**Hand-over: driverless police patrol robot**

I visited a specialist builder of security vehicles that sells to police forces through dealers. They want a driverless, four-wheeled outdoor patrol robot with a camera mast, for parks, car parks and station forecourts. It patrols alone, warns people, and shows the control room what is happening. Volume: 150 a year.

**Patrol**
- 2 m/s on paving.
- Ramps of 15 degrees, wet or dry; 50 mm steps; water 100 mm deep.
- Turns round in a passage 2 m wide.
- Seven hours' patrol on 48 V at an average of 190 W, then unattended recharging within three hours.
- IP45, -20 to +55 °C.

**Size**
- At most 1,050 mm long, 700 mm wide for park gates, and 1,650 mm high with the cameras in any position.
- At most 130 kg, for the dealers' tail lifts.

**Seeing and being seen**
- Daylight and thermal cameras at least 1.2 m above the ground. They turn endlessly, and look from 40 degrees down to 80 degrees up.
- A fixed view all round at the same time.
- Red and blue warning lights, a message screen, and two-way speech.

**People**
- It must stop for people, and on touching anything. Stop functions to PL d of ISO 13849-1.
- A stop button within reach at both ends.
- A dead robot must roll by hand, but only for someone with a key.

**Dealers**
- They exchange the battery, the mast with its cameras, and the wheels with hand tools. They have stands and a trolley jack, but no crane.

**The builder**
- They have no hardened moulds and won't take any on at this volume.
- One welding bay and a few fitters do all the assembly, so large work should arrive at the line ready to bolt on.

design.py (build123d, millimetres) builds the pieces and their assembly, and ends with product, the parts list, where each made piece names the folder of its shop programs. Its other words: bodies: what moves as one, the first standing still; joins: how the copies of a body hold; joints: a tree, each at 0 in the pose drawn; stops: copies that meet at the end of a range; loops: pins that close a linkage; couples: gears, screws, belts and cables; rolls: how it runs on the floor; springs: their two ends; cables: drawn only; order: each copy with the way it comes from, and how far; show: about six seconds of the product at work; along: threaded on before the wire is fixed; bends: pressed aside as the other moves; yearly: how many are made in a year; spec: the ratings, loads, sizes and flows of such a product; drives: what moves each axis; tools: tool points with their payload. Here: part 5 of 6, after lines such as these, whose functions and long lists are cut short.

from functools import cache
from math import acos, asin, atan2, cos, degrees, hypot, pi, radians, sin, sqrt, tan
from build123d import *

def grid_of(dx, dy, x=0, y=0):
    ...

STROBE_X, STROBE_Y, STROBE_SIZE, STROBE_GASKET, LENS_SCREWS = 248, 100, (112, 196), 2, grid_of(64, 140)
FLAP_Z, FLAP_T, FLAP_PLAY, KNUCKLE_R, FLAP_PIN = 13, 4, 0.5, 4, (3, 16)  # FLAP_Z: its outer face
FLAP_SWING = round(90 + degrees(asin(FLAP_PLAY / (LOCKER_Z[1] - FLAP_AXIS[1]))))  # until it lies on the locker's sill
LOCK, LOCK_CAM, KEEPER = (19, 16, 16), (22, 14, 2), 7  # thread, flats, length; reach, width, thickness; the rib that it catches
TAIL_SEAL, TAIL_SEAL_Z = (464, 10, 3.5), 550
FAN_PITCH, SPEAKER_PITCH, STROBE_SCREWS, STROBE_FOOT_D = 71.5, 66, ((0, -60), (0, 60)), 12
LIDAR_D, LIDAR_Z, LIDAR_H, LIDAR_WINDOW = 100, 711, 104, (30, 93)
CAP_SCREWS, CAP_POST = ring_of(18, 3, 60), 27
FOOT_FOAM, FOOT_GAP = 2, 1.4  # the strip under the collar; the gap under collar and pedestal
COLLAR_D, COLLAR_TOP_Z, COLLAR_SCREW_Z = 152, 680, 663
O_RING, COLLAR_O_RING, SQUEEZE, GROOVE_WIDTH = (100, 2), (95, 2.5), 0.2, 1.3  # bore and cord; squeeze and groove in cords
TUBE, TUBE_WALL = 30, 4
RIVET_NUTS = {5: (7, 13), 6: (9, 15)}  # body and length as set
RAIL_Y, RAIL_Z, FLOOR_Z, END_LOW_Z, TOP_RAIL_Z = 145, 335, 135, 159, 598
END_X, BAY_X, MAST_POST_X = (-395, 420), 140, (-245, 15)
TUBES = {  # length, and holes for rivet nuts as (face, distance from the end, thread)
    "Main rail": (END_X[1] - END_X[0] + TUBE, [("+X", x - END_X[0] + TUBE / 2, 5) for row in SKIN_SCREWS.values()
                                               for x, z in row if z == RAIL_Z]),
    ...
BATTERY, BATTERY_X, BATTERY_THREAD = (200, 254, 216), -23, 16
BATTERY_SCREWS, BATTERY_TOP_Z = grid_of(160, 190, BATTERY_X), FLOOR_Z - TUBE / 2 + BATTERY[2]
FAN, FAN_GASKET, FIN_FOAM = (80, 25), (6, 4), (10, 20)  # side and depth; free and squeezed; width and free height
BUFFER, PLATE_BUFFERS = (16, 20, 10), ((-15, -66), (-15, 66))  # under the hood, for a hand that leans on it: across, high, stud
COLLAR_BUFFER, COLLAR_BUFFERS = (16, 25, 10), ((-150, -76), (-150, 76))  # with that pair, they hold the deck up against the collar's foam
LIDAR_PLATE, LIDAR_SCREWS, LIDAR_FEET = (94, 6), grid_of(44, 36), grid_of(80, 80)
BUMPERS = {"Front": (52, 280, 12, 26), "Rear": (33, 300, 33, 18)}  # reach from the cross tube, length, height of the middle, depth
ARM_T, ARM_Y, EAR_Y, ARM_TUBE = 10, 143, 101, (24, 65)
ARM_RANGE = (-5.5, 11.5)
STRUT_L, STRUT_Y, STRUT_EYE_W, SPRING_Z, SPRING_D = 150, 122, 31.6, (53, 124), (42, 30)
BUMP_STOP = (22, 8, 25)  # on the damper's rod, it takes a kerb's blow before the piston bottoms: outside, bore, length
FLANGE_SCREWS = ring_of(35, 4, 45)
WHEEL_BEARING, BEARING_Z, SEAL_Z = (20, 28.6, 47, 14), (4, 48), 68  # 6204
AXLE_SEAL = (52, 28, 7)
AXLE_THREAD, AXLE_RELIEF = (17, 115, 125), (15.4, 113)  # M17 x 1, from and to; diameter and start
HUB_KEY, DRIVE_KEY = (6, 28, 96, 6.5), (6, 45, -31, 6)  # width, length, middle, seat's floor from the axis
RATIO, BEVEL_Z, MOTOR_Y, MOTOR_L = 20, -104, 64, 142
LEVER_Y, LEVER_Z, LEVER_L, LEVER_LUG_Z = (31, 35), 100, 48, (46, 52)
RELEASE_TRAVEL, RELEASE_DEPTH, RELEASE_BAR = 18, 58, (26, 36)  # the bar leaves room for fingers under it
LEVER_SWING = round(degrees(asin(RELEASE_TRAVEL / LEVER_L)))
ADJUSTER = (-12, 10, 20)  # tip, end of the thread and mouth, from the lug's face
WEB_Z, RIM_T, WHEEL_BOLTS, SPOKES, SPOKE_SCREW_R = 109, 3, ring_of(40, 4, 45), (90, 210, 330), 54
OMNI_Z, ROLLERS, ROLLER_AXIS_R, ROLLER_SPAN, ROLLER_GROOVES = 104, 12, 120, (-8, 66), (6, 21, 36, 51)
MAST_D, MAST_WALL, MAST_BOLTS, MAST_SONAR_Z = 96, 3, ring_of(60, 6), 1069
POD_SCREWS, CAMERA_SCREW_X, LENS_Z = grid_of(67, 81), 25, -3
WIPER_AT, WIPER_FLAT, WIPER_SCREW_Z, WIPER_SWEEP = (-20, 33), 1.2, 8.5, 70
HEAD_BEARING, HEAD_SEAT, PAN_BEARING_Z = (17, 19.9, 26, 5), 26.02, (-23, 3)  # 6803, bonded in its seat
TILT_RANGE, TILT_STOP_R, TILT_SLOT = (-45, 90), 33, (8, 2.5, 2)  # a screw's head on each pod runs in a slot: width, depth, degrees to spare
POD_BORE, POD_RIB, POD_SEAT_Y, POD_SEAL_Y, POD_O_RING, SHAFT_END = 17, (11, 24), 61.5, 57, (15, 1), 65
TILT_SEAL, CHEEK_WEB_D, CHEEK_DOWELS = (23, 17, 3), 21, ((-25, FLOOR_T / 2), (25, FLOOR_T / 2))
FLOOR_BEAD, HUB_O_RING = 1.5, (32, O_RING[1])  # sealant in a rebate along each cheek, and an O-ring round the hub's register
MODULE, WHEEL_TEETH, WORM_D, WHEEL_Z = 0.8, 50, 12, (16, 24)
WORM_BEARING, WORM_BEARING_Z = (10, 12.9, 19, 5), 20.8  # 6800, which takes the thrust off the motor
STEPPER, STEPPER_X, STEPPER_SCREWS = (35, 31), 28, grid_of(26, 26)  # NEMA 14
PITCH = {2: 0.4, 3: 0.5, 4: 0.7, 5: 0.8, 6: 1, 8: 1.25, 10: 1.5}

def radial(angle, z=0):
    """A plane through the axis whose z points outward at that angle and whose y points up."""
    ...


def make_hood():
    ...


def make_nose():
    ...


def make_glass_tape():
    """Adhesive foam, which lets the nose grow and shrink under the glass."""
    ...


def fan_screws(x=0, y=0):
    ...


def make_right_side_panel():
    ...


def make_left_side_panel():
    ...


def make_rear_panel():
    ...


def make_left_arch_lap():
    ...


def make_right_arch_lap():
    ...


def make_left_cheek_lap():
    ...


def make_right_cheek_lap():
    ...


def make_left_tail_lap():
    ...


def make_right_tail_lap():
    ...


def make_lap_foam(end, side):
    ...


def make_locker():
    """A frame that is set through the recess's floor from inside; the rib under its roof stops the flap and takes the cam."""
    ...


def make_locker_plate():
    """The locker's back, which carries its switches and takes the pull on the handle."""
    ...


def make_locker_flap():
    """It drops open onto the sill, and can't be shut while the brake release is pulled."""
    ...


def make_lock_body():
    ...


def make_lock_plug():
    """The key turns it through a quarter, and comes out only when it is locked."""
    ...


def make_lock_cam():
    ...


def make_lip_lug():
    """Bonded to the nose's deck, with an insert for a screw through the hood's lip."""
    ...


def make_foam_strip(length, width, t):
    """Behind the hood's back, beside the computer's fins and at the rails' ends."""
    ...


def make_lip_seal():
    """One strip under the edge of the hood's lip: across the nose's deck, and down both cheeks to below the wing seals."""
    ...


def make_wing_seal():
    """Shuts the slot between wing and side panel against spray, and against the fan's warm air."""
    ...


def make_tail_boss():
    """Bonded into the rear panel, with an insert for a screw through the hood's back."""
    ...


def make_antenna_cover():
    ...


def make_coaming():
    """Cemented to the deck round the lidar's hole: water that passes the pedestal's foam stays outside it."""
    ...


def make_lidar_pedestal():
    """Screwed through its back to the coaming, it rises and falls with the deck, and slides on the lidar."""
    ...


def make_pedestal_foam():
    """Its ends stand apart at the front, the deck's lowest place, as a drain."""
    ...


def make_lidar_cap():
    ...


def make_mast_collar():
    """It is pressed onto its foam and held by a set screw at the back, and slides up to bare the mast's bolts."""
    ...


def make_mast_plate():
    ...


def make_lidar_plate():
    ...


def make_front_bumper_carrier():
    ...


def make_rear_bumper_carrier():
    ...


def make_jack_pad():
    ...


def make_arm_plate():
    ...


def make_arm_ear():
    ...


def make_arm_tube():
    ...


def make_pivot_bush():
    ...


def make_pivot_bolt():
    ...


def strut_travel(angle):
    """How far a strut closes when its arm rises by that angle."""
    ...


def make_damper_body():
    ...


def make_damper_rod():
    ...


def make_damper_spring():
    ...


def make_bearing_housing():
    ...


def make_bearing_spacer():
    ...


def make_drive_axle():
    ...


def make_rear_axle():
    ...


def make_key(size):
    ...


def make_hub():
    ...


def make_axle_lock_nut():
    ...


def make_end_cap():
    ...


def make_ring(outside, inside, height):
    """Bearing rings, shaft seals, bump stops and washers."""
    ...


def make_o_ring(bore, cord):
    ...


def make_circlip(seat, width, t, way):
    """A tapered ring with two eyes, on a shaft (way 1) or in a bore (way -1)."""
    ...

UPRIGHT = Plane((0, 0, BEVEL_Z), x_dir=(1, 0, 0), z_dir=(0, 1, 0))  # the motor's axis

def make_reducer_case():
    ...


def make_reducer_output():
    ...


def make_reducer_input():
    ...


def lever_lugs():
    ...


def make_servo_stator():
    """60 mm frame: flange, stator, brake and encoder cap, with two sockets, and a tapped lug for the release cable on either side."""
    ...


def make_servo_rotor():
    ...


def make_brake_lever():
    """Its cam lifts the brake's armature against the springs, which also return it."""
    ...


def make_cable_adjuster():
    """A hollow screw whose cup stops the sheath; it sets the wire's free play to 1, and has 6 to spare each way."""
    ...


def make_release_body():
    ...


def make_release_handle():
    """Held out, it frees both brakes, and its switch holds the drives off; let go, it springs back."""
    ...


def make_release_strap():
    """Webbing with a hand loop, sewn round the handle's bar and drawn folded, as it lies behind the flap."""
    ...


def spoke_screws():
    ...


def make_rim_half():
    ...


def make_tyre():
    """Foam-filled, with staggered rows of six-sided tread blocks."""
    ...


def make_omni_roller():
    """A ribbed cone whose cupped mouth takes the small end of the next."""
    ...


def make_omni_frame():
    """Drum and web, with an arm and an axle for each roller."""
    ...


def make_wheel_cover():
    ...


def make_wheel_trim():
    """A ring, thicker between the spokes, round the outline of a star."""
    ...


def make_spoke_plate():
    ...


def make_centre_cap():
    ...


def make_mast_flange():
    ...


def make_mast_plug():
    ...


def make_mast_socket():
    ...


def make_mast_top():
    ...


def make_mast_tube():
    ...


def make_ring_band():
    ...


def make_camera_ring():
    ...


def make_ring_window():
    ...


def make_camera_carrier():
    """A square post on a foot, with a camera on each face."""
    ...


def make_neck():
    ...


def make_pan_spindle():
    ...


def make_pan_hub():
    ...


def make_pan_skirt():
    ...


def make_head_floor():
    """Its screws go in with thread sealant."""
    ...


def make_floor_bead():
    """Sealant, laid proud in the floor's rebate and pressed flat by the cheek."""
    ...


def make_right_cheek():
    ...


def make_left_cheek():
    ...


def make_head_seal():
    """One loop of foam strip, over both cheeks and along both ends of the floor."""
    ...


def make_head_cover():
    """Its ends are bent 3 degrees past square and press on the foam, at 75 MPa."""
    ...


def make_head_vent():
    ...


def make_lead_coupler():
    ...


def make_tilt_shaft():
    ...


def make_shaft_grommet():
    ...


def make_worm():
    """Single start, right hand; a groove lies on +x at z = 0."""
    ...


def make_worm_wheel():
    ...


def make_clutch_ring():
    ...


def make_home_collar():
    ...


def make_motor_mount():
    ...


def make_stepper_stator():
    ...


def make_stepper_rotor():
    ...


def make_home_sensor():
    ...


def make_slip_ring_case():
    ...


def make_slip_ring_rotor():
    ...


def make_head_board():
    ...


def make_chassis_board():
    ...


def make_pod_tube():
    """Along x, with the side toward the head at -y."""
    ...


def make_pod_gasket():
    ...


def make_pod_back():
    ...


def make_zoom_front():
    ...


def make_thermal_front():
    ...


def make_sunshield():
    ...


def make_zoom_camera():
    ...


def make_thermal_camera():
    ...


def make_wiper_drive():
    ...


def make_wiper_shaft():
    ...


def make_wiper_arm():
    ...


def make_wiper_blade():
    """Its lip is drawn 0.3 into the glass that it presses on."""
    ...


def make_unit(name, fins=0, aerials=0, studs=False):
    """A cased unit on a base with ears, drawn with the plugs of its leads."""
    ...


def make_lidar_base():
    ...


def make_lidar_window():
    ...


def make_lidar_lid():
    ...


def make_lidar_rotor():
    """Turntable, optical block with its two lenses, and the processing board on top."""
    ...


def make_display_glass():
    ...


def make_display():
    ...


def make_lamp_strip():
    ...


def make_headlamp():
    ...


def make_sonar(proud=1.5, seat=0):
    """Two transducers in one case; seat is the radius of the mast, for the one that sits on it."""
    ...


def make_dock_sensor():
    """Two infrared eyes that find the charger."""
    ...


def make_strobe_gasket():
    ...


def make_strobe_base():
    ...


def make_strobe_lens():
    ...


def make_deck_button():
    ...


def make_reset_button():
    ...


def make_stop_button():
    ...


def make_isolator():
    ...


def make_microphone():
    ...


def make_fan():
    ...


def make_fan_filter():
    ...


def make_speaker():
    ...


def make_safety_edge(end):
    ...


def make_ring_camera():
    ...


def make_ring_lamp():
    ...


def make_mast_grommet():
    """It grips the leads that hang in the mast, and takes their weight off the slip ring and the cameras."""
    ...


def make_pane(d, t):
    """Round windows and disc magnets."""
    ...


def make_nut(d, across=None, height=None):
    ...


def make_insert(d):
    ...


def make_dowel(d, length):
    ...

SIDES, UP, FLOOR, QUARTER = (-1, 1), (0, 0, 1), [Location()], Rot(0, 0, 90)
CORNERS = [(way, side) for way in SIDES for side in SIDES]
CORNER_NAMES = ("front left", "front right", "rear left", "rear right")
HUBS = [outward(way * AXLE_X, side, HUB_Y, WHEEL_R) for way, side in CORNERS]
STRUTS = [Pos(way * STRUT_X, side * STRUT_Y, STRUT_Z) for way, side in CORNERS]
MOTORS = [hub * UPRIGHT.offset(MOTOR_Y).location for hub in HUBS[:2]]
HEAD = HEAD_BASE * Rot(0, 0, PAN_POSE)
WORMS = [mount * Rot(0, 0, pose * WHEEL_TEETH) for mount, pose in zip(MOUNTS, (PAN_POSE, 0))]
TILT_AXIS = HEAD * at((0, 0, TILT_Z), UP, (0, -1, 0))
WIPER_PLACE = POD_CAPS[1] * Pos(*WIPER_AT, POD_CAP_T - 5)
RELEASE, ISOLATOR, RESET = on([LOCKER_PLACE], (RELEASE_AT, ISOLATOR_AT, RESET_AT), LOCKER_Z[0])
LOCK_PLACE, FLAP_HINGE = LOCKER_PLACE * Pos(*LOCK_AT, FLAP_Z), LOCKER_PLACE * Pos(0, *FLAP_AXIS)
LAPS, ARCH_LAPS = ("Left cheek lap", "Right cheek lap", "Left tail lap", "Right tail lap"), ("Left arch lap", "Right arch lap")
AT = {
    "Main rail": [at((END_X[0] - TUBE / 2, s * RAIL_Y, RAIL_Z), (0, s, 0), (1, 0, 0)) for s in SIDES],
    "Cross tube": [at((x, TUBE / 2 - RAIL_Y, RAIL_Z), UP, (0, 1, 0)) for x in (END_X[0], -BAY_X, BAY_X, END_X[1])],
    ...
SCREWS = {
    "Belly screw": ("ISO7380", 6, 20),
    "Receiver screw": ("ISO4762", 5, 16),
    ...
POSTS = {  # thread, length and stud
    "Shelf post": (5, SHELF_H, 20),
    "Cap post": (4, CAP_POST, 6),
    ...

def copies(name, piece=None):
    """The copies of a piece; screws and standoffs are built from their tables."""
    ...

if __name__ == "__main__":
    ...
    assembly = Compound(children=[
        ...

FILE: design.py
        *copies("Brake resistor", make_unit("Brake resistor", fins=7)),  # Brake resistor
        *copies("Main fuse", make_unit("Main fuse", studs=True)),  # Main fuse
        *copies("Contactor", make_unit("Contactor", studs=True)),  # Contactor
        *copies("Inertial unit", make_unit("Inertial unit")),  # Inertial unit
        *copies("Converter 24 V", make_unit("Converter 24 V", fins=9)),  # Converter 24 V
        *copies("Converter 12 V", make_unit("Converter 12 V", fins=9)),  # Converter 12 V
        *copies("Navigation computer", make_unit("Navigation computer", fins=15)),  # Navigation computer
        *copies("Video recorder", make_unit("Video recorder")),  # Video recorder
        *copies("Ethernet switch", make_unit("Ethernet switch")),  # Ethernet switch
        *copies("Router", make_unit("Router", aerials=4)),  # Router
        *copies("Satellite antenna", make_unit("Satellite antenna")),  # Satellite antenna
        *copies("Unit screw, patch lock"),  # Unit screw, patch lock
        *copies("Chassis board", make_chassis_board()),  # Chassis board
        *copies("Board post"),  # Board post
        *copies("Board screw"),  # Board screw
        *copies("Mast plate", make_mast_plate()),  # Mast plate
        *copies("Mast plate screw"),  # Mast plate screw
        *copies("Front bumper carrier", make_front_bumper_carrier()),  # Front bumper carrier
        *copies("Rear bumper carrier", make_rear_bumper_carrier()),  # Rear bumper carrier
        *copies("Front bumper", make_safety_edge("Front")),  # Front bumper
        *copies("Rear bumper", make_safety_edge("Rear")),  # Rear bumper
        *copies("Bumper screw"),  # Bumper screw
        *copies("Jack pad", make_jack_pad()),  # Jack pad
        *copies("Arm plate", make_arm_plate()),  # Arm plate
        *copies("Arm ear", make_arm_ear()),  # Arm ear
        *copies("Arm tube", make_arm_tube()),  # Arm tube
        *copies("Pivot bush", make_pivot_bush()),  # Pivot bush
        *copies("Pivot bolt", make_pivot_bolt()),  # Pivot bolt
        *copies("Pivot nut", make_nut(10)),  # Pivot nut
        *copies("Damper body", make_damper_body()),  # Damper body
        *copies("Damper rod", make_damper_rod()),  # Damper rod
        *copies("Damper spring", make_damper_spring()),  # Damper spring
        *copies("Damper bump stop", make_ring(*BUMP_STOP)),  # Damper bump stop
        *copies("Lower strut bolt"),  # Lower strut bolt
        *copies("Lower strut nut", make_nut(8)),  # Lower strut nut
        *copies("Upper strut bolt"),  # Upper strut bolt
        *copies("Upper strut nut", make_nut(8)),  # Upper strut nut
        *copies("Bearing housing", make_bearing_housing()),  # Bearing housing
        *copies("Housing screw"),  # Housing screw
        *copies("Wheel bearing outer ring", make_ring(WHEEL_BEARING[2], WHEEL_BEARING[1] + 0.6, WHEEL_BEARING[3])),  # Wheel bearing outer ring
        *copies("Wheel bearing inner ring", make_ring(WHEEL_BEARING[1], WHEEL_BEARING[0], WHEEL_BEARING[3])),  # Wheel bearing inner ring
        *copies("Bearing spacer", make_bearing_spacer()),  # Bearing spacer
        *copies("Bore circlip", make_circlip(49.5, 4.4, 1.75, -1)),  # Bore circlip
        *copies("Axle seal", make_ring(*AXLE_SEAL)),  # Axle seal
        *copies("Drive axle", make_drive_axle()),  # Drive axle
        *copies("Rear axle", make_rear_axle()),  # Rear axle
        *copies("Axle circlip", make_circlip(19, 2.6, 1.2, 1)),  # Axle circlip
        *copies("Drive key", make_key(DRIVE_KEY)),  # Drive key
        *copies("Hub key", make_key(HUB_KEY)),  # Hub key
        *copies("Hub", make_hub()),  # Hub
        *copies("Axle lock nut", make_axle_lock_nut()),  # Axle lock nut
        *copies("End cap", make_end_cap()),  # End cap
        *copies("Reducer case", make_reducer_case()),  # Reducer case
        *copies("Reducer output", make_reducer_output()),  # Reducer output
        *copies("Reducer input", make_reducer_input()),  # Reducer input
        *copies("Servo stator", make_servo_stator()),  # Servo stator
        *copies("Servo rotor", make_servo_rotor()),  # Servo rotor
        *copies("Brake lever", make_brake_lever()),  # Brake lever
        *copies("Cable adjuster", make_cable_adjuster()),  # Cable adjuster
        *copies("Adjuster nut", make_nut(6, 10, 3.2)),  # Adjuster nut
        *copies("Servo screw"),  # Servo screw
        *copies("Rim half", make_rim_half()),  # Rim half
        *copies("Tyre", make_tyre()),  # Tyre
        *copies("Omni frame", make_omni_frame()),  # Omni frame
        *copies("Omni roller", make_omni_roller()),  # Omni roller
        *copies("Wheel bolt, thread lock"),  # Wheel bolt, thread lock
        *copies("Front cover post"),  # Front cover post
        *copies("Rear cover post"),  # Rear cover post
        *copies("Rim nut", make_nut(4)),  # Rim nut
        *copies("Wheel cover", make_wheel_cover()),  # Wheel cover
        *copies("Wheel trim", make_wheel_trim()),  # Wheel trim
        *copies("Centre cap", make_centre_cap()),  # Centre cap
        *copies("Spoke plate", make_spoke_plate()),  # Spoke plate
        *copies("Cover screw"),  # Cover screw
        *copies("Hood", make_hood()),  # Hood
        *copies("Nose", make_nose()),  # Nose
        *copies("Left side panel", make_left_side_panel()),  # Left side panel
        *copies("Right side panel", make_right_side_panel()),  # Right side panel
        *copies("Rear panel", make_rear_panel()),  # Rear panel
        *copies("Panel screw, patch lock"),  # Panel screw, patch lock
        *copies("Left arch lap", make_left_arch_lap()),  # Left arch lap
        *copies("Right arch lap", make_right_arch_lap()),  # Right arch lap
        *copies("Left cheek lap", make_left_cheek_lap()),  # Left cheek lap
        *copies("Right cheek lap", make_right_cheek_lap()),  # Right cheek lap
        *copies("Left tail lap", make_left_tail_lap()),  # Left tail lap
        *copies("Right tail lap", make_right_tail_lap()),  # Right tail lap
        *copies("Left cheek lap foam", make_lap_foam(-1, -1)),  # Left cheek lap foam
        *copies("Right cheek lap foam", make_lap_foam(-1, 1)),  # Right cheek lap foam
        *copies("Left tail lap foam", make_lap_foam(1, -1)),  # Left tail lap foam
        *copies("Right tail lap foam", make_lap_foam(1, 1)),  # Right tail lap foam
        *copies("Lap insert", make_insert(4)),  # Lap insert
        *copies("Lap screw, patch lock"),  # Lap screw, patch lock
        *copies("Lip lug", make_lip_lug()),  # Lip lug
        *copies("Lip insert", make_insert(3)),  # Lip insert
        *copies("Lip seal", make_lip_seal()),  # Lip seal
        *copies("Lip screw"),  # Lip screw
        *copies("Tail boss", make_tail_boss()),  # Tail boss
        *copies("Tail insert", make_insert(4)),  # Tail insert
        *copies("Tail seal", make_foam_strip(*TAIL_SEAL)),  # Tail seal
        *copies("Wing seal", make_wing_seal()),  # Wing seal
        *copies("Tail screw"),  # Tail screw
        *copies("Glass tape", make_glass_tape()),  # Glass tape
        *copies("Display glass", make_display_glass()),  # Display glass
        *copies("Display", make_display()),  # Display
        *copies("Lamp strip", make_lamp_strip()),  # Lamp strip
        *copies("Headlamp", make_headlamp()),  # Headlamp
        *copies("Ultrasonic sensor", make_sonar()),  # Ultrasonic sensor
        *copies("Dock sensor", make_dock_sensor()),  # Dock sensor
        *copies("Deck button", make_deck_button()),  # Deck button
        *copies("Deck button nut", make_nut(19, 23, 3)),  # Deck button nut
        *copies("Microphone", make_microphone()),  # Microphone
        *copies("Emergency stop button", make_stop_button()),  # Emergency stop button
        *copies("Isolator switch", make_isolator()),  # Isolator switch
        *copies("Release body", make_release_body()),  # Release body
        *copies("Release handle", make_release_handle()),  # Release handle
        *copies("Release strap", make_release_strap()),  # Release strap
        *copies("Switch nut", make_nut(22, 28, 5)),  # Switch nut
        *copies("Reset button", make_reset_button()),  # Reset button
        *copies("Panel nut", make_nut(19, 23, 3)),  # Panel nut
        *copies("Locker", make_locker()),  # Locker
        *copies("Locker plate", make_locker_plate()),  # Locker plate
        *copies("Locker screw, patch lock"),  # Locker screw, patch lock
        *copies("Locker flap", make_locker_flap()),  # Locker flap
        *copies("Flap pin", make_dowel(*FLAP_PIN)),  # Flap pin
        *copies("Lock body", make_lock_body()),  # Lock body
        *copies("Lock plug", make_lock_plug()),  # Lock plug
        *copies("Lock cam", make_lock_cam()),  # Lock cam
        *copies("Cam washer", make_ring(9, 4.3, 0.8)),  # Cam washer
        *copies("Cam screw"),  # Cam screw
        *copies("Fan", make_fan()),  # Fan
        *copies("Fan filter", make_fan_filter()),  # Fan filter
        *copies("Filter screw, patch lock"),  # Filter screw, patch lock
        *copies("Speaker", make_speaker()),  # Speaker
        *copies("Vent screw, patch lock"),  # Vent screw, patch lock
        *copies("Antenna cover", make_antenna_cover()),  # Antenna cover
        *copies("Strobe base", make_strobe_base()),  # Strobe base
        *copies("Red strobe lens", make_strobe_lens()),  # Red strobe lens
        *copies("Blue strobe lens", make_strobe_lens()),  # Blue strobe lens
        *copies("Strobe gasket", make_strobe_gasket()),  # Strobe gasket
        *copies("Lens screw"),  # Lens screw
        *copies("Strobe screw"),  # Strobe screw
        *copies("Lidar post"),  # Lidar post
        *copies("Lidar plate", make_lidar_plate()),  # Lidar plate
        *copies("Lidar plate screw"),  # Lidar plate screw
        *copies("Lidar base", make_lidar_base()),  # Lidar base
        *copies("Lidar window", make_lidar_window()),  # Lidar window
        *copies("Lidar lid", make_lidar_lid()),  # Lidar lid
        *copies("Lidar rotor", make_lidar_rotor()),  # Lidar rotor
        *copies("Lidar screw"),  # Lidar screw
        *copies("Lidar pedestal", make_lidar_pedestal()),  # Lidar pedestal
        *copies("Pedestal foam", make_pedestal_foam()),  # Pedestal foam
        *copies("Coaming", make_coaming()),  # Coaming
        *copies("Coaming insert", make_insert(4)),  # Coaming insert
        *copies("Pedestal screw"),  # Pedestal screw

        *copies("Lidar seal", make_o_ring(*O_RING)),  # Lidar seal
        *copies("Lidar cap", make_lidar_cap()),  # Lidar cap
        *copies("Cap post"),  # Cap post
        *copies("Cap screw"),  # Cap screw
        *copies("Mast socket", make_mast_socket()),  # Mast socket
        *copies("Socket screw"),  # Socket screw
        *copies("Mast plug", make_mast_plug()),  # Mast plug
        *copies("Plug screw"),  # Plug screw
        *copies("Mast dowel", make_dowel(4, 12)),  # Mast dowel
        *copies("Mast flange", make_mast_flange()),  # Mast flange
        *copies("Mast tube", make_mast_tube()),  # Mast tube
        *copies("Mast top", make_mast_top()),  # Mast top
        *copies("Mast bolt"),  # Mast bolt
        *copies("Mast collar", make_mast_collar()),  # Mast collar
        *copies("Collar seal", make_o_ring(*COLLAR_O_RING)),  # Collar seal
        *copies("Collar foam", make_ring(COLLAR_D - 1, COLLAR_D - 7, FOOT_FOAM)),  # Collar foam
        *copies("Collar insert", make_insert(4)),  # Collar insert
        *copies("Mast collar screw"),  # Mast collar screw
        *copies("Mast ultrasonic sensor", make_sonar(7, MAST_D / 2)),  # Mast ultrasonic sensor
        *copies("Ring band", make_ring_band()),  # Ring band
        *copies("Band set screw"),  # Band set screw
        *copies("Ring dowel", make_dowel(3, 10)),  # Ring dowel
        *copies("Ring seal", make_o_ring(*O_RING)),  # Ring seal
        *copies("Mast grommet", make_mast_grommet()),  # Mast grommet
        *copies("Camera carrier", make_camera_carrier()),  # Camera carrier
        *copies("Carrier screw"),  # Carrier screw
        *copies("Ring camera", make_ring_camera()),  # Ring camera
        *copies("Ring camera screw"),  # Ring camera screw
        *copies("Camera ring", make_camera_ring()),  # Camera ring
        *copies("Ring window", make_ring_window()),  # Ring window
        *copies("Ring lamp", make_ring_lamp()),  # Ring lamp
        *copies("Tie screw"),  # Tie screw
        *copies("Neck", make_neck()),  # Neck
        *copies("Pan seal", make_ring(42, 32, 4)),  # Pan seal
        *copies("Pan spindle", make_pan_spindle()),  # Pan spindle
        *copies("Spindle screw"),  # Spindle screw
        *copies("Slip ring case", make_slip_ring_case()),  # Slip ring case
        *copies("Slip ring rotor", make_slip_ring_rotor()),  # Slip ring rotor
        *copies("Pan hub", make_pan_hub()),  # Pan hub
        *copies("Pan skirt", make_pan_skirt()),  # Pan skirt
        *copies("Pan hub screw"),  # Pan hub screw
        *copies("Head bearing outer ring", make_ring(HEAD_BEARING[2], HEAD_BEARING[1] + 0.6, HEAD_BEARING[3])),  # Head bearing outer ring
        *copies("Head bearing inner ring", make_ring(HEAD_BEARING[1], HEAD_BEARING[0], HEAD_BEARING[3])),  # Head bearing inner ring
        *copies("Tilt seal", make_ring(*TILT_SEAL)),  # Tilt seal
        *copies("Head floor", make_head_floor()),  # Head floor
        *copies("Hub seal", make_o_ring(*HUB_O_RING)),  # Hub seal
        *copies("Floor bead", make_floor_bead()),  # Floor bead
        *copies("Cheek dowel", make_dowel(3, 10)),  # Cheek dowel
        *copies("Left cheek", make_left_cheek()),  # Left cheek
        *copies("Right cheek", make_right_cheek()),  # Right cheek
        *copies("Cheek screw"),  # Cheek screw
        *copies("Head seal", make_head_seal()),  # Head seal
        *copies("Head cover", make_head_cover()),  # Head cover
        *copies("Head vent", make_head_vent()),  # Head vent
        *copies("Lead coupler", make_lead_coupler()),  # Lead coupler
        *copies("Head cover screw, thread lock"),  # Head cover screw, thread lock
        *copies("Worm wheel", make_worm_wheel()),  # Worm wheel
        *copies("Clutch ring", make_clutch_ring()),  # Clutch ring
        *copies("Home collar", make_home_collar()),  # Home collar
        *copies("Collar set screw"),  # Collar set screw
        *copies("Home magnet", make_pane(3, 2)),  # Home magnet
        *copies("Home sensor", make_home_sensor()),  # Home sensor
        *copies("Motor mount", make_motor_mount()),  # Motor mount
        *copies("Mount screw"),  # Mount screw
        *copies("Sensor screw"),  # Sensor screw
        *copies("Worm bearing outer ring", make_ring(WORM_BEARING[2], WORM_BEARING[1] + 0.6, WORM_BEARING[3])),  # Worm bearing outer ring
        *copies("Worm bearing inner ring", make_ring(WORM_BEARING[1], WORM_BEARING[0], WORM_BEARING[3])),  # Worm bearing inner ring
        *copies("Stepper stator", make_stepper_stator()),  # Stepper stator
        *copies("Stepper screw"),  # Stepper screw
        *copies("Stepper rotor", make_stepper_rotor()),  # Stepper rotor
        *copies("Worm", make_worm()),  # Worm
        *copies("Worm set screw"),  # Worm set screw
        *copies("Head board", make_head_board()),  # Head board
        *copies("Head board post"),  # Head board post
        *copies("Head board screw"),  # Head board screw
        *copies("Tilt shaft", make_tilt_shaft()),  # Tilt shaft
        *copies("Shaft grommet", make_shaft_grommet()),  # Shaft grommet
        *copies("Pod seal", make_o_ring(*POD_O_RING)),  # Pod seal
        *copies("Pod tube", make_pod_tube()),  # Pod tube
        *copies("Tilt stop screw"),  # Tilt stop screw
        *copies("Pod set screw"),  # Pod set screw
        *copies("Pod gasket", make_pod_gasket()),  # Pod gasket
        *copies("Thermal front", make_thermal_front()),  # Thermal front
        *copies("Zoom front", make_zoom_front()),  # Zoom front
        *copies("Pod back", make_pod_back()),  # Pod back
        *copies("Pod screw"),  # Pod screw
        *copies("Thermal window", make_pane(32, 2)),  # Thermal window
        *copies("Zoom window", make_pane(51.6, 2)),  # Zoom window
        *copies("Thermal camera", make_thermal_camera()),  # Thermal camera
        *copies("Zoom camera", make_zoom_camera()),  # Zoom camera
        *copies("Camera washer", make_ring(7, 3.2, 0.5)),  # Camera washer
        *copies("Camera screw"),  # Camera screw
        *copies("Wiper drive", make_wiper_drive()),  # Wiper drive
        *copies("Wiper shaft", make_wiper_shaft()),  # Wiper shaft
        *copies("Wiper arm", make_wiper_arm()),  # Wiper arm
        *copies("Wiper blade", make_wiper_blade()),  # Wiper blade
        *copies("Wiper set screw"),  # Wiper set screw
        *copies("Sunshield", make_sunshield()),  # Sunshield
        *copies("Shield screw, thread lock"),  # Shield screw, thread lock
    ])


# ================================================================ product
def every(name, *which):
    """The names of a piece's copies; with which, only those (counted from 0)."""
    return [f"{name}-{k + 1}" for k in which or range(len(AT[name]))]


def share(names, k, groups):
    """The copies that belong to group k of that many equal groups."""
    return [copy for name in names for copy in every(name)[k * len(AT[name]) // groups:(k + 1) * len(AT[name]) // groups]]


def whole(*names):
    return share(names, 0, 1)


def spot(place, *point):
    return [round(v, 3) for v in (place * Pos(*point)).position]


def pointing(place, *way):
    return [round(v, 5) for v in (place * Pos(*way)).position - place.position]


def thread(d, start, end, male=False, pitch=None):
    return {"male": male, "d": d, "pitch": pitch or PITCH[d], "from": list(start), "to": list(end)}


def threads(points, d, z0, z1, plane=Plane.XY):
    return [thread(d, spot(plane.location, x, y, z0), spot(plane.location, x, y, z1)) for x, y in points]


def made(material, finish, *names):
    return {name: {"folder": name.lower().replace(" ", "_"), "material": material, "finish": finish} for name in names}


def bought(name, finish, material, grams, **more):
    return {"bought": name, "finish": finish, "material": material, "grams": grams, **more}


WHITE, BLUE, BLACK = "#e9ebee paint", "#1f3286 paint", "black paint"
# the springs sit 10.5 shorter than free in front and 7 behind, so that they still press at full droop
STRUT = "coil-over damper 150 mm, spring 45 N/mm, preload set on a threaded collar, with a bump stop of 95 Shore A"
REDUCER = "right-angle planetary reducer size 60, 20:1, 44 N m rated, 70 N m peak, hollow output"
SERVO = "brushless servo motor 48 V 400 W 3000 rpm 1.27 N m, with 2500-line safety encoder and 2 N m spring brake with hand release"
STEPPER_NAME = "stepper motor NEMA 14, 24 V 0.8 A 0.14 N m, with magnetic encoder"
OMNI = "omni wheel 316 mm, 12 nested rollers, 80 kg"
LIDAR_NAME = "16-channel lidar 80 m, 12 V 12 W, with spindle motor and encoder"
RELEASE_NAME = f"spring-return T-handle with 0.7 m strap, for two Bowden cables, {RELEASE_TRAVEL} mm pull, with interlock switch 24 V"
LOCK_NAME = "keyed cam lock 19 x 16, quarter turn, with dust shutter"
SLIP_RING = "capsule slip ring 12.4 mm, 18 ways, 2 A"
WIPER, STROBE = "camera wiper, reversing gear motor 24 V 1 W with two end switches", "LED strobe lamp 12 V 6 W"
PIECES = {
    **made("ABS", WHITE, "Hood", "Nose", "Left side panel", "Right side panel", "Rear panel"),
    **made("ABS", "white plastic", "Lip lug", "Tail boss", "Coaming"),
    **made("resin", WHITE, "Lidar pedestal"),
    **made("PA12", WHITE, "Antenna cover", "Locker", "Locker flap"),
    **made("PA12", "white plastic", "Air duct", *LAPS, *ARCH_LAPS),
    **made("PA12", BLUE, "Mast collar"),
    **made("PA12", "black plastic", "Camera carrier"),
    **made("acrylic", "#0b0c10 plastic", "Lamp strip", "Ring window"),
    **made("aluminium 6063-T6", BLACK, *TUBES, "Strut clevis"),
    **made("aluminium 6061-T6", BLACK, "Pivot lug"),
    **made("aluminium 5052-H32", "aluminium", "Belly plate", "Tray", "Shelf", "Lidar plate", "Mast plate", "Wheel trim", "Spoke plate",
           "Centre cap", "Locker plate"),
    **made("ABS", "black plastic", "Wheel cover"),
    **made("aluminium 5052-H32", BLACK, "Rim half", "Bay end wall", "Bay side wall", "Motor cowl", "Cowl side", "Sill"),
    **made("aluminium 5052-H32", WHITE, "Head cover", "Sunshield"),
    **made("aluminium 6061-T6", "aluminium", "Bearing housing", "Bearing spacer", "End cap", "Head floor", "Home collar"),
    **made("aluminium 6061-T6", "dark grey anodised aluminium", "Pan hub"),
    **made("aluminium 6061-T6", WHITE, "Lidar cap", "Mast flange", "Mast top", "Camera ring", "Neck", "Pan skirt", "Left cheek",
           "Right cheek", "Pod back", "Zoom front", "Thermal front"),
    **made("aluminium 6061-T6", BLUE, "Ring band"),
    **made("aluminium 6063-T6", WHITE, "Mast tube", "Pod tube"),
    **made("aluminium 6063-T6", "aluminium", "Motor mount"),
    **made("structural steel S355", BLACK, "Arm plate", "Arm ear", "Arm tube", "Front bumper carrier", "Rear bumper carrier", "Jack pad"),
    **made("alloy steel 42CrMo4", "zinc steel", "Drive axle", "Rear axle"),
    **made("steel C45", "zinc steel", "Hub"),
    **made("stainless steel 303", "stainless steel", "Pan spindle", "Tilt shaft", "Worm"),
    **made("phosphor bronze", "bronze", "Worm wheel"),
    **made("rubber EPDM", "black rubber", "Pod gasket"),
    **made("foam", "black rubber", "Glass tape"),
    **made("FR4", "green", "Chassis board", "Head board"),
    **{name: {"bought": f"{standard} {'M' * (standard != 'TAPPING')}{d}x{length}", "finish": "stainless steel" if d < 6 else "zinc steel"}
       for name, (standard, d, length) in SCREWS.items() if standard != "ISO4027"},
    **{name: bought(f"cone point set screw ISO 4027 M{d} x {length}", "stainless steel", "stainless steel 304", round(length * d * d / 200, 1),
                    threads=[thread(d, (0, 0, 0), (0, 0, 3 * d / 8 - length), True)])
       for name, (standard, d, length) in SCREWS.items() if standard == "ISO4027"},
    **{f"Rivet nut M{d}": bought(f"blind rivet nut M{d}, countersunk, knurled", "zinc steel", "cold-heading steel C10C", d - 3, set=True,
                                 threads=[thread(d, (0, 0, -TUBE_WALL - 2), (0, 0, -length))]) for d, (_, length) in RIVET_NUTS.items()},
    **{name: bought(f"hexagon standoff M{d} x {length}, male and female", "stainless steel", "stainless steel 303",
                    round(length * d * d / 65 + 0.5, 1), threads=[thread(d, (0, 0, 0), (0, 0, -stud), True),
                        thread(d, (0, 0, length), (0, 0, max(1.5, length - 12)))]) for name, (d, length, stud) in POSTS.items()},
    **{name: {"bought": size} for name, size in (("Pivot nut", "ISO7040 M10"), ("Lower strut nut", "ISO7040 M8"),
                                                 ("Upper strut nut", "ISO7040 M8"), ("Rim nut", "ISO10511 M4"),
                                                 ("Pod seal", "ORING 15x1"), ("Home magnet", "MAGNET 3x2"), ("Camera washer", "NYLON M3"),
                                                 ("Ring seal", "ORING 100x2"), ("Lidar seal", "ORING 100x2"), ("Hub seal", "ORING 32x2"),
                                                 ("Collar seal", "ORING 95x2.5"), ("Lip insert", "INSERT M3x4"),
                                                 ("Tail insert", "INSERT M4x8"), ("Collar insert", "INSERT M4x8"),
                                                 ("Mast dowel", "ISO2338 4x12"), ("Ring dowel", "ISO2338 3x10"),
                                                 ("Cheek dowel", "ISO2338 3x10"), ("Flap pin", "ISO2338 3x16"),
                                                 ("Lap insert", "INSERT M4x8"), ("Coaming insert", "INSERT M4x8"),
                                                 ("Adjuster nut", "ISO4035 M6"), ("Cam washer", "ISO7089 M4"))},
    **{f"{place} bearing {ring} ring": {"bought": f"BEARING {size}"} for place, size in (("Wheel", 6204), ("Head", 6803), ("Worm", 6800))
       for ring in ("outer", "inner")},
    "Pivot bolt": bought("shoulder screw ISO 7379 12 x 90, M10", "blackened steel", "alloy steel 42CrMo4", 105,
                         threads=[thread(10, (0, 0, -90), (0, 0, -106), True)]),
    "Pivot bush": bought("flanged bush 12 x 16 x 20, oil-filled", "bronze", "sintered bronze", 15),
    "Damper body": bought(STRUT, "black anodised aluminium", "aluminium 6061-T6", 140),
    "Damper rod": bought(STRUT, "chrome", "steel C45", 110),
    "Damper spring": bought(STRUT, "red paint", "spring steel", 160),
    "Damper bump stop": bought(STRUT, "black rubber", "TPU", 10),
    "Bore circlip": bought("circlip DIN 472 47 x 1.75", "blackened steel", "spring steel", 6.7, flexible=True),
    "Axle circlip": bought("circlip DIN 471 20 x 1.2", "blackened steel", "spring steel", 1.3, flexible=True),
    "Axle seal": bought("shaft seal 28 x 52 x 7", "black rubber", "rubber NBR", 17),
    "Pan seal": bought("shaft seal 32 x 42 x 4", "black rubber", "rubber NBR", 4),
    "Tilt seal": bought("shaft seal 17 x 23 x 3", "black rubber", "rubber NBR", 1),
    "Axle lock nut": bought("self-locking shaft nut GUK M17 x 1, nylon insert", "zinc steel", "steel C45", 20,
                            threads=[thread(AXLE_THREAD[0], (0, 0, 0), (0, 0, 8.7), False, 1)]),
    "Clutch ring": bought("tolerance ring 17 x 8, slips at 3.5 N m", "stainless steel", "stainless spring steel 301", 0.8, flexible=True),
    "Head seal": bought("self-adhesive foam strip 3 x 2, closed-cell EPDM", "black rubber", "foam", 1),
    "Lip seal": bought("self-adhesive foam strip 4 x 3, closed-cell EPDM, with a slip skin", "black rubber", "foam", 1.5),
    "Tail seal": bought("self-adhesive foam strip 10 x 3.5, closed-cell EPDM", "black rubber", "foam", 2),
    "Pedestal foam": bought("self-adhesive foam strip 6 x 5, closed-cell EPDM", "black rubber", "foam", 2),
    **{f"{lap} foam": bought("self-adhesive foam strip 10 x 4, closed-cell EPDM, crowned, with a slip skin", "black rubber", "foam", grams)
       for lap, grams in zip(LAPS, (2.5, 2.5, 1.5, 1.5))},
    "Corner foam": bought("self-adhesive foam pad 34 x 28 x 16, closed-cell EPDM", "black rubber", "foam", 2),
    "Fin foam": bought("self-adhesive foam strip 10 x 20, soft EPDM", "black rubber", "foam", 4),
    "Fan gasket": bought("self-adhesive foam gasket 84 x 84 x 6, soft EPDM", "black rubber", "foam", 1.5),
    "Tray bead": bought("polyurethane sealant, from a cartridge", "grey rubber", "rubber", 38),
    "Floor bead": bought("neutral-cure silicone sealant, from a cartridge", "grey rubber", "silicone", 0.3),
    "Collar foam": bought("self-adhesive foam strip 3 x 2, closed-cell EPDM", "black rubber", "foam", 0.5),
    "Wing seal": bought("self-adhesive hollow bulb seal, sponge EPDM", "black rubber", "rubber EPDM", 55),
    "Head vent": bought("pressure vent plug 6 mm, PTFE membrane", "white plastic", "PA6", 0.3),
    "Hood buffer": bought("rubber buffer 16 x 20, M6 stud", "black rubber", "rubber NR", 10,
                          threads=[thread(6, (0, 0, 0), (0, 0, -BUFFER[2]), True)]),
    "Collar buffer": bought("rubber buffer 16 x 25, M6 stud", "black rubber", "rubber NR", 11,
                            threads=[thread(6, (0, 0, 0), (0, 0, -COLLAR_BUFFER[2]), True)]),
    "Shaft grommet": bought("oval cable grommet 28 x 10", "black rubber", "rubber EPDM", 0.4),
    "Drive key": bought("parallel key DIN 6885 6 x 6 x 45", "steel", "steel C45", 12),
    "Hub key": bought("parallel key DIN 6885 6 x 6 x 28", "steel", "steel C45", 8),
    "Reducer case": bought(REDUCER, "black anodised aluminium", "aluminium 6061-T6", 1500,
                           threads=threads(FLANGE_SCREWS, 6, -ARM_T, -24) + threads(FLANGE_SCREWS, 5, MOTOR_Y, MOTOR_Y - 12, UPRIGHT)),
    "Reducer output": bought(REDUCER, "steel", "alloy steel 42CrMo4", 240),
    "Reducer input": bought(REDUCER, "steel", "alloy steel 42CrMo4", 200),
    "Servo stator": bought(SERVO, "dark grey paint", "aluminium 6061-T6", 1500, threads=threads(lever_lugs(), 6, *LEVER_LUG_Z)),
    "Servo rotor": bought(SERVO, "steel", "steel C45", 450),
    "Brake lever": bought(SERVO, "zinc steel", "steel C45", 25),
    "Release body": bought(RELEASE_NAME, "stainless steel", "stainless steel 303", 110,
                           threads=[thread(22, (0, 0, 0), (0, 0, -RELEASE_DEPTH), True, 1.5)]),
    "Release handle": bought(RELEASE_NAME, "yellow plastic", "PA6-GF30", 35),
    "Release strap": bought(RELEASE_NAME, "black plastic", "PA6", 18),
    "Cable adjuster": bought("Bowden cable adjuster M6 x 32, with a wiper for the wire", "brass", "brass C360", 6,
                             threads=[thread(6, (0, 0, ADJUSTER[1]), (0, 0, ADJUSTER[0]), True)]),
    "Lock body": bought(LOCK_NAME, "chrome", "zinc", 18, threads=[thread(LOCK[0], (0, 0, 0), (0, 0, -LOCK[2]), True, 1)]),
    "Lock plug": bought(LOCK_NAME, "chrome", "zinc", 14, threads=threads([(0, 0)], 4, -LOCK[2] - 1.9, 6.9 - LOCK[2])),
    "Lock cam": bought("straight cam 22 mm for a cam lock, 7 mm square", "zinc steel", "steel DC01", 4),
    "Tyre": bought("foam-filled tyre 4.00-6, block tread, for a split rim", "black rubber", "rubber NR", 2600),
    "Omni frame": bought(OMNI, "dark grey paint", "aluminium A356", 1900, threads=threads(spoke_screws(), 4, WEB_Z + 2 * RIM_T, WEB_Z)),
    "Omni roller": bought(OMNI, "black rubber", "TPU", 190),
    "Battery": bought("sealed LiFePO4 battery 48 V 30 Ah, IP67, with protection board, thermistor, heater and CAN", "#27405c paint",
                      "steel DC01", 17000, threads=threads(BATTERY_SCREWS, 6, 0, BATTERY_THREAD)),
    "Battery plug": bought("floating blind-mate battery connector 48 V 80 A, keyed, with CAN pins", "orange plastic", "PA6-GF30", 140),
    "Charge receiver": bought("wireless charge receiver 48 V 600 W, IP67, CAN", "dark grey plastic", "PC", 2800),
    "Servo driver": bought("servo driver 48 V 30 A peak, CAN, with safe torque off, braking chopper and brake output",
                           "black anodised aluminium", "aluminium 6063-T6", 480),
    "Brake resistor": bought("twin braking resistor 2 x 4.7 ohm, 48 V, 2 x 50 W", "aluminium", "aluminium 6063-T6", 170),
    "Main fuse": bought("fuse 40 A 58 V in its holder", "red plastic", "PA6-GF30", 70),
    "Fuse box": bought("fuse box for 48 V, 24 V and 12 V, 15 blade fuses", "black plastic", "PA6-GF30", 380),
    "Contactor": bought("contactor 48 V 100 A, coil 24 V 4 W with fast suppressor, mirror contact", "black plastic", "PA6-GF30", 400),
    "Precharger": bought("precharge module 48 V, 47 ohm, with coil interlock", "black plastic", "PA6-GF30", 60),
    "Safety controller": bought("safety controller 24 V 5 W, PL d, with speed and direction monitor for two encoders, two-channel, "
                                "8k2 edge and reset inputs, four relay outputs", "yellow plastic", "PC-ABS", 460),
    "Mast plug": bought("blind-mate connector 48 ways, 24 V 3 A, screened pairs, plug half", "black plastic", "PBT-GF30", 70),
    "Mast socket": bought("blind-mate connector 48 ways, 24 V 3 A, screened pairs, floating socket half", "black plastic", "PBT-GF30", 110),
    "Lead coupler": bought("coupler for two Ethernet leads, 1.25 mm plugs", "black plastic", "PBT-GF30", 3),
    "Dock sensor": bought("infrared docking sensor 5 V 0.1 W, RS-485", "#07090c plastic", "PC", 10),
    "Inertial unit": bought("inertial measurement unit 5 V 0.5 W, CAN", "orange paint", "aluminium 6061-T6", 70),
    "Converter 24 V": bought("DC-DC converter 48 V to 24 V 150 W", "aluminium", "aluminium A380", 420),
    "Converter 12 V": bought("DC-DC converter 48 V to 12 V 150 W", "aluminium", "aluminium A380", 420),
    "Navigation computer": bought("fanless computer 24 V 45 W, with audio amplifier", "dark grey paint", "aluminium 6063-T6", 2200),
    "Video recorder": bought("network video recorder 12 V 20 W, four powered camera ports", "black paint", "steel DC01", 1100),
    "Ethernet switch": bought("Ethernet switch, 8 ports, 12 V 4 W", "#27405c paint", "steel DC01", 330),
    "Router": bought("4G and Wi-Fi router 12 V 6 W, with four aerials", "black paint", "steel DC01", 380),
    "Satellite antenna": bought("GNSS receiver with antenna 5 V 0.5 W", "black plastic", "ASA", 50),
    "Grommet": bought("membrane grommet 32 x 26, for a 6 mm wall", "black rubber", "rubber EPDM", 6),
    "Bowden grommet": bought("membrane grommet 18 x 12, for a 6 mm wall", "black rubber", "rubber EPDM", 3),
    "Cowl grommet": bought("membrane grommet 32 x 26, for a 4 mm wall", "black rubber", "rubber EPDM", 5),
    "Mast grommet": bought("slit multi-cable grommet 36 mm", "black rubber", "rubber EPDM", 13),
    **{f"{end} bumper": bought(f"safety edge switch {size[1]} mm, with 8k2 end resistor, 24 V", "black rubber", "rubber EPDM", size[1] * 0.7)
       for end, size in BUMPERS.items()},
    "Display glass": bought("toughened cover glass 458 x 174 x 3, tinted", "#07090c plastic", "glass", 600),
    "Display": bought("LCD 11.6 inch, 12 V 10 W, for optical bonding", "dark grey paint", "steel DC01", 550),
    "Headlamp": bought("LED headlamp 12 V 4 W", "chrome", "PC", 45),
    "Ultrasonic sensor": bought("twin ultrasonic sensor 5 V 0.1 W, RS-485", "white plastic", "ASA", 25),
    "Mast ultrasonic sensor": bought("twin ultrasonic sensor 5 V 0.1 W, RS-485, pole mount", "white plastic", "ASA", 30),
    "Deck button": bought("latching stop button 19 mm, two NC contacts, 24 V", "stainless steel", "stainless steel 304", 30,
                          threads=[thread(19, (0, 0, 0), (0, 0, -34), True, 1)]),
    "Reset button": bought("momentary push button 19 mm, one NO contact, 24 V, IP67", "blue plastic", "PA6", 20,
                           threads=[thread(19, (0, 0, 0), (0, 0, -34), True, 1)]),
    **{name: bought("panel nut M19 x 1", "stainless steel", "stainless steel 304", 4, threads=[thread(19, (0, 0, 0), (0, 0, 3), False, 1)])
       for name in ("Deck button nut", "Panel nut")},
    "Emergency stop button": bought("emergency stop switch 22 mm, two NC contacts, 24 V", "red plastic", "PA6", 60,
                                    threads=[thread(22, (0, 0, 0), (0, 0, -46), True, 1.5)]),
    "Isolator switch": bought("battery isolator switch 48 V 50 A", "black plastic", "PA6", 110,
                              threads=[thread(22, (0, 0, 0), (0, 0, -46), True, 1.5)]),
    "Switch nut": bought("panel nut M22 x 1.5", "black plastic", "PA6", 3, threads=[thread(22, (0, 0, 0), (0, 0, 5), False, 1.5)]),
    "Microphone": bought("six-microphone array 5 V 0.5 W, USB", "white plastic", "ASA", 50),
    "Fan": bought("fan 80 x 25, 12 V 2 W, with finger guards and filter", "black plastic", "PBT-GF30", 90,
                  threads=threads(fan_screws(), 4, 0, -FAN[1])),
    "Fan filter": bought("louvred fan filter 80 mm, IP55, with mat", "light grey plastic", "ASA", 40),
    "Speaker": bought("weatherproof speaker 3 inch, closed back, 4 ohm 15 W", "black paint", "steel DC01", 330,
                      threads=threads(grid_of(SPEAKER_PITCH, SPEAKER_PITCH), 4, 0, -8)),
    "Strobe base": bought(STROBE, "chrome", "ABS", 170, threads=threads(STROBE_SCREWS, 5, -STROBE_GASKET, 14)
                          + threads(LENS_SCREWS, 3, 18, 9)),
    "Strobe gasket": bought(STROBE, "black rubber", "rubber EPDM", 45),
    "Red strobe lens": bought(STROBE, "#b3161f plastic", "PC", 70),
    "Blue strobe lens": bought(STROBE, "#1b3f9e plastic", "PC", 70),
    "Lidar base": bought(LIDAR_NAME, "black anodised aluminium", "aluminium 6061-T6", 480, threads=threads(LIDAR_SCREWS, 4, 0, 8)),
    "Lidar window": bought(LIDAR_NAME, "#0b0c10 plastic", "PC", 70),
    "Lidar lid": bought(LIDAR_NAME, "aluminium", "aluminium 6061-T6", 70, threads=threads(CAP_SCREWS, 4, LIDAR_H, LIDAR_H - 8)),
    "Lidar rotor": bought(LIDAR_NAME, "black anodised aluminium", "aluminium 6061-T6", 390),
    "Ring camera": bought("network camera board 32 mm, M12 lens 110 degrees, 12 V 1.5 W", "black plastic", "FR4", 18),
    "Ring lamp": bought("blue LED module 12 V 1 W", "#2a3fff plastic", "PC", 4),
    "Slip ring case": bought(SLIP_RING, "black plastic", "PBT-GF30", 6),
    "Slip ring rotor": bought(SLIP_RING, "brass", "PBT-GF30", 3),
    "Stepper stator": bought(STEPPER_NAME, "black paint", "electrical steel M400-50A", 130,
                             threads=threads(STEPPER_SCREWS, 3, STEPPER_X, STEPPER_X + 6)),
    "Stepper rotor": bought(STEPPER_NAME, "steel", "stainless steel 303", 45),
    "Home sensor": bought("Hall home switch 3.3 V", "black plastic", "PBT-GF30", 2),
    "Zoom window": bought("glass window 51.6 x 2, coated", "#07090c plastic", "glass", 10),
    "Thermal window": bought("germanium window 32 x 2", "#07090c plastic", "glass", 9),
    "Zoom camera": bought("zoom camera block 30x on its bracket, 12 V 5 W", "black plastic", "steel DC01", 330,
                          threads=threads(((-CAMERA_SCREW_X, 0), (CAMERA_SCREW_X, 0)), 3, -44, -38)),
    "Thermal camera": bought("thermal camera core 384 x 288 on its bracket, 12 V 2 W", "black plastic", "aluminium 6061-T6", 190,
                             threads=threads(((-CAMERA_SCREW_X, 0), (CAMERA_SCREW_X, 0)), 3, -44, -38)),
    "Wiper drive": bought(WIPER, "steel", "steel DC01", 18),
    "Wiper shaft": bought(WIPER, "stainless steel", "stainless steel 304", 2),
    "Wiper arm": bought("wiper arm 62 mm, for a 3 mm shaft", "stainless steel", "stainless steel 304", 5,
                        threads=threads([(0, WIPER_SCREW_Z)], 2, 4.5, 1.5, radial(90))),
    "Wiper blade": bought("wiper rubber 42 mm", "black rubber", "rubber EPDM", 0.4),
}


# ================================================================ bodies, joints and joins
BODIES, JOINTS, LOOPS, STOPS, SPRINGS, COUPLES, AXES = {"frame": []}, [], [], [], [], [], []


def hinge(name, base, body, place, axis=UP, **more):
    BODIES[name] = body
    JOINTS.append({"name": name, "type": "hinge", "on": base, "moves": name, "at": spot(place, 0, 0, 0), "axis": pointing(place, *axis),
                   **more})


for k, ((way, side), corner, strut) in enumerate(zip(CORNERS, CORNER_NAMES, STRUTS)):
    arm, wheel, damper, rod = (f"{corner} {word}" for word in ("arm", "wheel", "damper", "damper rod"))
    in_front, both = k < 2, lambda *names: share(names, k % 2, 2)
    hinge(arm, "frame", share(("Arm plate", "Arm ear", "Arm tube", "Pivot bush", "Lower strut bolt", "Lower strut nut", "Bearing housing",
                               "Housing screw", "Wheel bearing outer ring", "Bearing spacer", "Bore circlip", "Axle seal"), k, 4)
          + (both("Reducer case", "Servo stator", "Servo screw", "Cable adjuster", "Adjuster nut") if in_front else both("End cap")),
          AT["Arm tube"][k], range=list(ARM_RANGE))
    hinge(wheel, arm, share(("Wheel bearing inner ring", "Axle circlip", "Hub key", "Hub", "Axle lock nut", "Wheel bolt, thread lock",
                             "Wheel cover", "Wheel trim", "Centre cap", "Spoke plate", "Cover screw"), k, 4)
          + (both("Drive axle", "Drive key", "Reducer output", "Rim half", "Tyre", "Front cover post", "Rim nut") if in_front
             else both("Rear axle", "Omni frame", "Rear cover post")), HUBS[k], (0, 0, -side))
    hinge(damper, arm, every("Damper body", k), strut, (0, 1, 0))
    BODIES[rod] = share(("Damper rod", "Damper bump stop"), k, 4)
    travel = [round(strut_travel(angle), 2) for angle in ARM_RANGE]
    JOINTS.append({"name": rod, "type": "slide", "on": damper, "moves": rod, "at": spot(strut, 0, 0, 64), "axis": [0, 0, -1],
                   "range": travel})
    LOOPS.append({"between": [rod, "frame"], "at": spot(strut, 0, 0, STRUT_L), "axis": [0, 1, 0]})
    STOPS += [{"joint": arm, "at": angle, "between": every("Damper rod", k) + every("Damper body", k)} for angle in ARM_RANGE]
    SPRINGS.append({"copy": f"Damper spring-{k + 1}", "from": [damper, spot(strut, 0, 0, SPRING_Z[0])],
                    "to": [rod, spot(strut, 0, 0, SPRING_Z[1])]})
    if in_front:
        hinge(f"{corner} motor", arm, both("Servo rotor", "Reducer input"), MOTORS[k])
        COUPLES.append({"follows": f"{corner} motor", "drive": wheel, "ratio": -side * RATIO,
                        "between": both("Reducer input", "Reducer output"), "unit": True})
        AXES.append({"joint": wheel, "by": both("Servo stator", "Servo rotor"), "rated": 23, "peak": 69, "speed": 725, "brake": True})
        hinge(f"{corner} brake lever", arm, both("Brake lever"), MOTORS[k] * Pos(0, sum(LEVER_Y) / 2, LEVER_Z), (0, side, 0),
              range=[0, LEVER_SWING])
        COUPLES.append({"follows": f"{corner} brake lever", "drive": "brake release", "ratio": LEVER_SWING / RELEASE_TRAVEL, "cable": True})
    else:
        for n in range(k % 2 * ROLLERS, (k % 2 + 1) * ROLLERS):
            hinge(f"{corner} roller {n % ROLLERS + 1}", wheel, every("Omni roller", n), AT["Omni roller"][n])

hinge("flap", "frame", whole("Locker flap", "Flap pin", "Lock body") + every("Panel nut", 1), FLAP_HINGE, (1, 0, 0), range=[0, FLAP_SWING],
      after={"lock": 90}, holds_by=whole("Lock cam", "Locker"))
hinge("lock", "flap", whole("Lock plug", "Lock cam", "Cam washer", "Cam screw"), LOCK_PLACE, range=[0, 90],
      holds_by=whole("Lock plug", "Lock body"))
STOPS += [{"joint": "flap", "at": end, "between": whole("Locker flap", "Locker")} for end in (0, FLAP_SWING)]
BODIES["brake release"] = whole("Release handle", "Release strap")
JOINTS.append({"name": "brake release", "type": "slide", "on": "frame", "moves": "brake release", "at": spot(RELEASE, 0, 0, 0),
               "axis": pointing(RELEASE, *UP), "range": [0, RELEASE_TRAVEL], "holds_by": whole("Release handle", "Release body"),
               "after": {"lock": 90, "flap": FLAP_SWING}})
STOPS += [{"joint": "brake release", "at": end, "between": whole("Release handle", "Release body")} for end in (0, RELEASE_TRAVEL)]
hinge("lidar spin", "frame", whole("Lidar rotor"), AT["Lidar rotor"][0])
hinge("pan", "frame", whole("Slip ring rotor", "Pan hub", "Pan skirt", "Pan hub screw", "Head bearing outer ring", "Tilt seal",
                            "Head floor", "Cheek dowel", "Left cheek", "Right cheek", "Cheek screw", "Head seal", "Head cover", "Head vent",
                            "Head cover screw, thread lock", "Home sensor", "Motor mount", "Mount screw", "Sensor screw",
                            "Worm bearing outer ring", "Stepper stator", "Stepper screw", "Head board", "Head board post",
                            "Head board screw", "Lead coupler", "Hub seal", "Floor bead"), HEAD)
hinge("tilt", "pan", share(("Head bearing inner ring", "Worm wheel", "Clutch ring", "Home collar", "Collar set screw", "Home magnet"), 1, 2)
      + whole("Tilt shaft", "Shaft grommet", "Pod seal", "Pod tube", "Tilt stop screw", "Pod set screw", "Pod gasket", "Thermal front",
              "Zoom front", "Pod back", "Pod screw", "Thermal window", "Zoom window", "Thermal camera", "Zoom camera", "Camera washer",
              "Camera screw", "Wiper drive", "Sunshield", "Shield screw, thread lock"), TILT_AXIS, (0, 0, -1), range=list(TILT_RANGE))
hinge("wiper", "tilt", whole("Wiper shaft", "Wiper arm", "Wiper blade", "Wiper set screw"), WIPER_PLACE, range=[0, WIPER_SWEEP])
for k, (axis, speed) in enumerate((("pan", 60), ("tilt", 40))):
    hinge(f"{axis} worm", "pan", share(("Stepper rotor", "Worm", "Worm set screw", "Worm bearing inner ring"), k, 2), WORMS[k])
    COUPLES.append({"follows": f"{axis} worm", "drive": axis, "ratio": WHEEL_TEETH, "between": share(("Worm", "Worm wheel"), k, 2)})
    # the worm passes 38%, and locks itself; the pair is run in until the bronze has bedded, and packed with synthetic worm grease
    AXES.append({"joint": axis, "by": share(("Stepper stator", "Stepper rotor"), k, 2), "rated": 1.8, "peak": 2.6, "speed": speed})
AXES += [{"joint": "wiper", "by": whole("Wiper drive", "Wiper shaft"), "rated": 0.08, "peak": 0.2, "speed": 120},
         {"joint": "lidar spin", "by": whole("Lidar base", "Lidar rotor"), "rated": 0.01, "peak": 0.03, "speed": 3600}]


def joins(kind, *pairs):
    """Joins each copy of the first piece to the copy of the second that stands in the same share of its list."""
    return [[copy, every(b)[k * len(AT[b]) // len(AT[a])], kind] for a, b in pairs for k, copy in enumerate(every(a))]


def tube_at(place, *point):
    """The frame tube that holds a point of a place."""
    for name, (length, _) in TUBES.items():
        for copy, tube in zip(every(name), AT[name]):
            x, y, z = spot(tube.inverse() * place, *point)
            if max(abs(x), abs(y)) < TUBE / 2 and 0 < z < length:
                return copy


FRAME_WELDS = [(f"Cross tube-{n}", f"Main rail-{s}") for n in range(1, 5) for s in (1, 2)]
FRAME_WELDS += [(f"Floor rail-{s}", f"Low cross tube-{n}") for s in (1, 2) for n in (2, 3)]
for k in range(4):
    rail, bay, end = f"Main rail-{k % 2 + 1}", f"Low cross tube-{2 + k // 2}", f"Low cross tube-{1 + k // 2 * 3}"
    FRAME_WELDS += [(f"{name}-{k + 1}", other)
                    for name, others in (("Bay post", (rail, bay)), ("End post", (rail, end)),
                                         ("Mast post", (rail, f"Top rail-{k % 2 + 1}")), ("Strut stub", (rail,)),
                                         ("Strut clevis", (rail, f"Strut stub-{k + 1}"))) for other in others]
    FRAME_WELDS += [(lug, bay) for lug in share(["Pivot lug"], k, 4)]

FRAME_WELDS += [("Motor cowl-1", "Cross tube-1")] + [(f"{a}-{s}", b) for s in (1, 2)
    for a, b in (("Cowl side", "Motor cowl-1"), ("Cowl side", f"Mast post-{s}"), ("Sill", f"Floor rail-{s}"))]
FRAME_WELDS += [(wall, tube_at(place, *point)) for name, half in (("Bay end wall", RAIL_Y), ("Bay side wall", BAY_X))
                for wall, place in zip(every(name), AT[name]) for s in SIDES
                for point in ((s * half, 0, 0), (0, s * (RAIL_Z - FLOOR_Z) / 2, 0))]
JOINS = [
    *([a, b, "weld"] for a, b in FRAME_WELDS),  # TIG, in a jig
    *([nut, tube_at(place, 0, 0, -1) or "Motor cowl-1", "stake"] for name in ("Rivet nut M5", "Rivet nut M6")
      for nut, place in zip(every(name), AT[name])),
    *joins("weld", ("Arm plate", "Arm tube"), ("Arm ear", "Arm tube"), ("Mast tube", "Mast flange"), ("Mast top", "Mast tube")),
    *([pad, carrier, "weld"] for k, carrier in enumerate(whole("Front bumper carrier", "Rear bumper carrier"))
      for pad in share(["Jack pad"], k, 2)),
    *joins("press", ("Pivot bush", "Arm tube"), ("Axle seal", "Bearing housing"), ("Pan seal", "Neck"), ("Grommet", "Tray"),
           ("Cowl grommet", "Motor cowl"), ("Mast grommet", "Ring band"), ("Shaft grommet", "Tilt shaft"), ("Rim half", "Tyre"),
           ("Worm wheel", "Clutch ring"), ("Lip insert", "Lip lug"), ("Tail insert", "Tail boss"), ("Collar insert", "Mast collar"),
           ("Ring dowel", "Ring band"), ("Cheek dowel", "Head floor"), ("Bowden grommet", "Tray"), ("Coaming insert", "Coaming"),
           ("Flap pin", "Locker flap")),
    *([insert, lap, "press"] for insert, lap in zip(every("Lap insert"), whole(*LAPS))),
    *([dowel, seat, "press"] for dowel, seat in zip(every("Mast dowel"), whole("Mast plate", "Mast top"))),
    *([ring, seat, "press"] for ring, seat in zip(whole("Clutch ring", "Tilt seal"),
                                                  ("Pan spindle-1", "Tilt shaft-1", "Left cheek-1", "Right cheek-1"))),
    # bearings, with a retaining compound that lets go when it is warmed
    *([ring, axle_copy, "glue"] for k, axle_copy in enumerate(whole("Drive axle", "Rear axle"))
      for ring in share(["Wheel bearing inner ring"], k, 4)),
    *([ring, seat, "glue"] for ring, seat in zip(every("Head bearing outer ring"),
                                                 ("Pan hub-1", "Pan hub-1", "Left cheek-1", "Right cheek-1"))),
    *([ring, shaft, "glue"] for ring, shaft in zip(every("Head bearing inner ring"),
                                                   ("Pan spindle-1", "Pan spindle-1", "Tilt shaft-1", "Tilt shaft-1"))),
    *joins("glue", ("Worm bearing outer ring", "Motor mount"), ("Worm bearing inner ring", "Worm")),
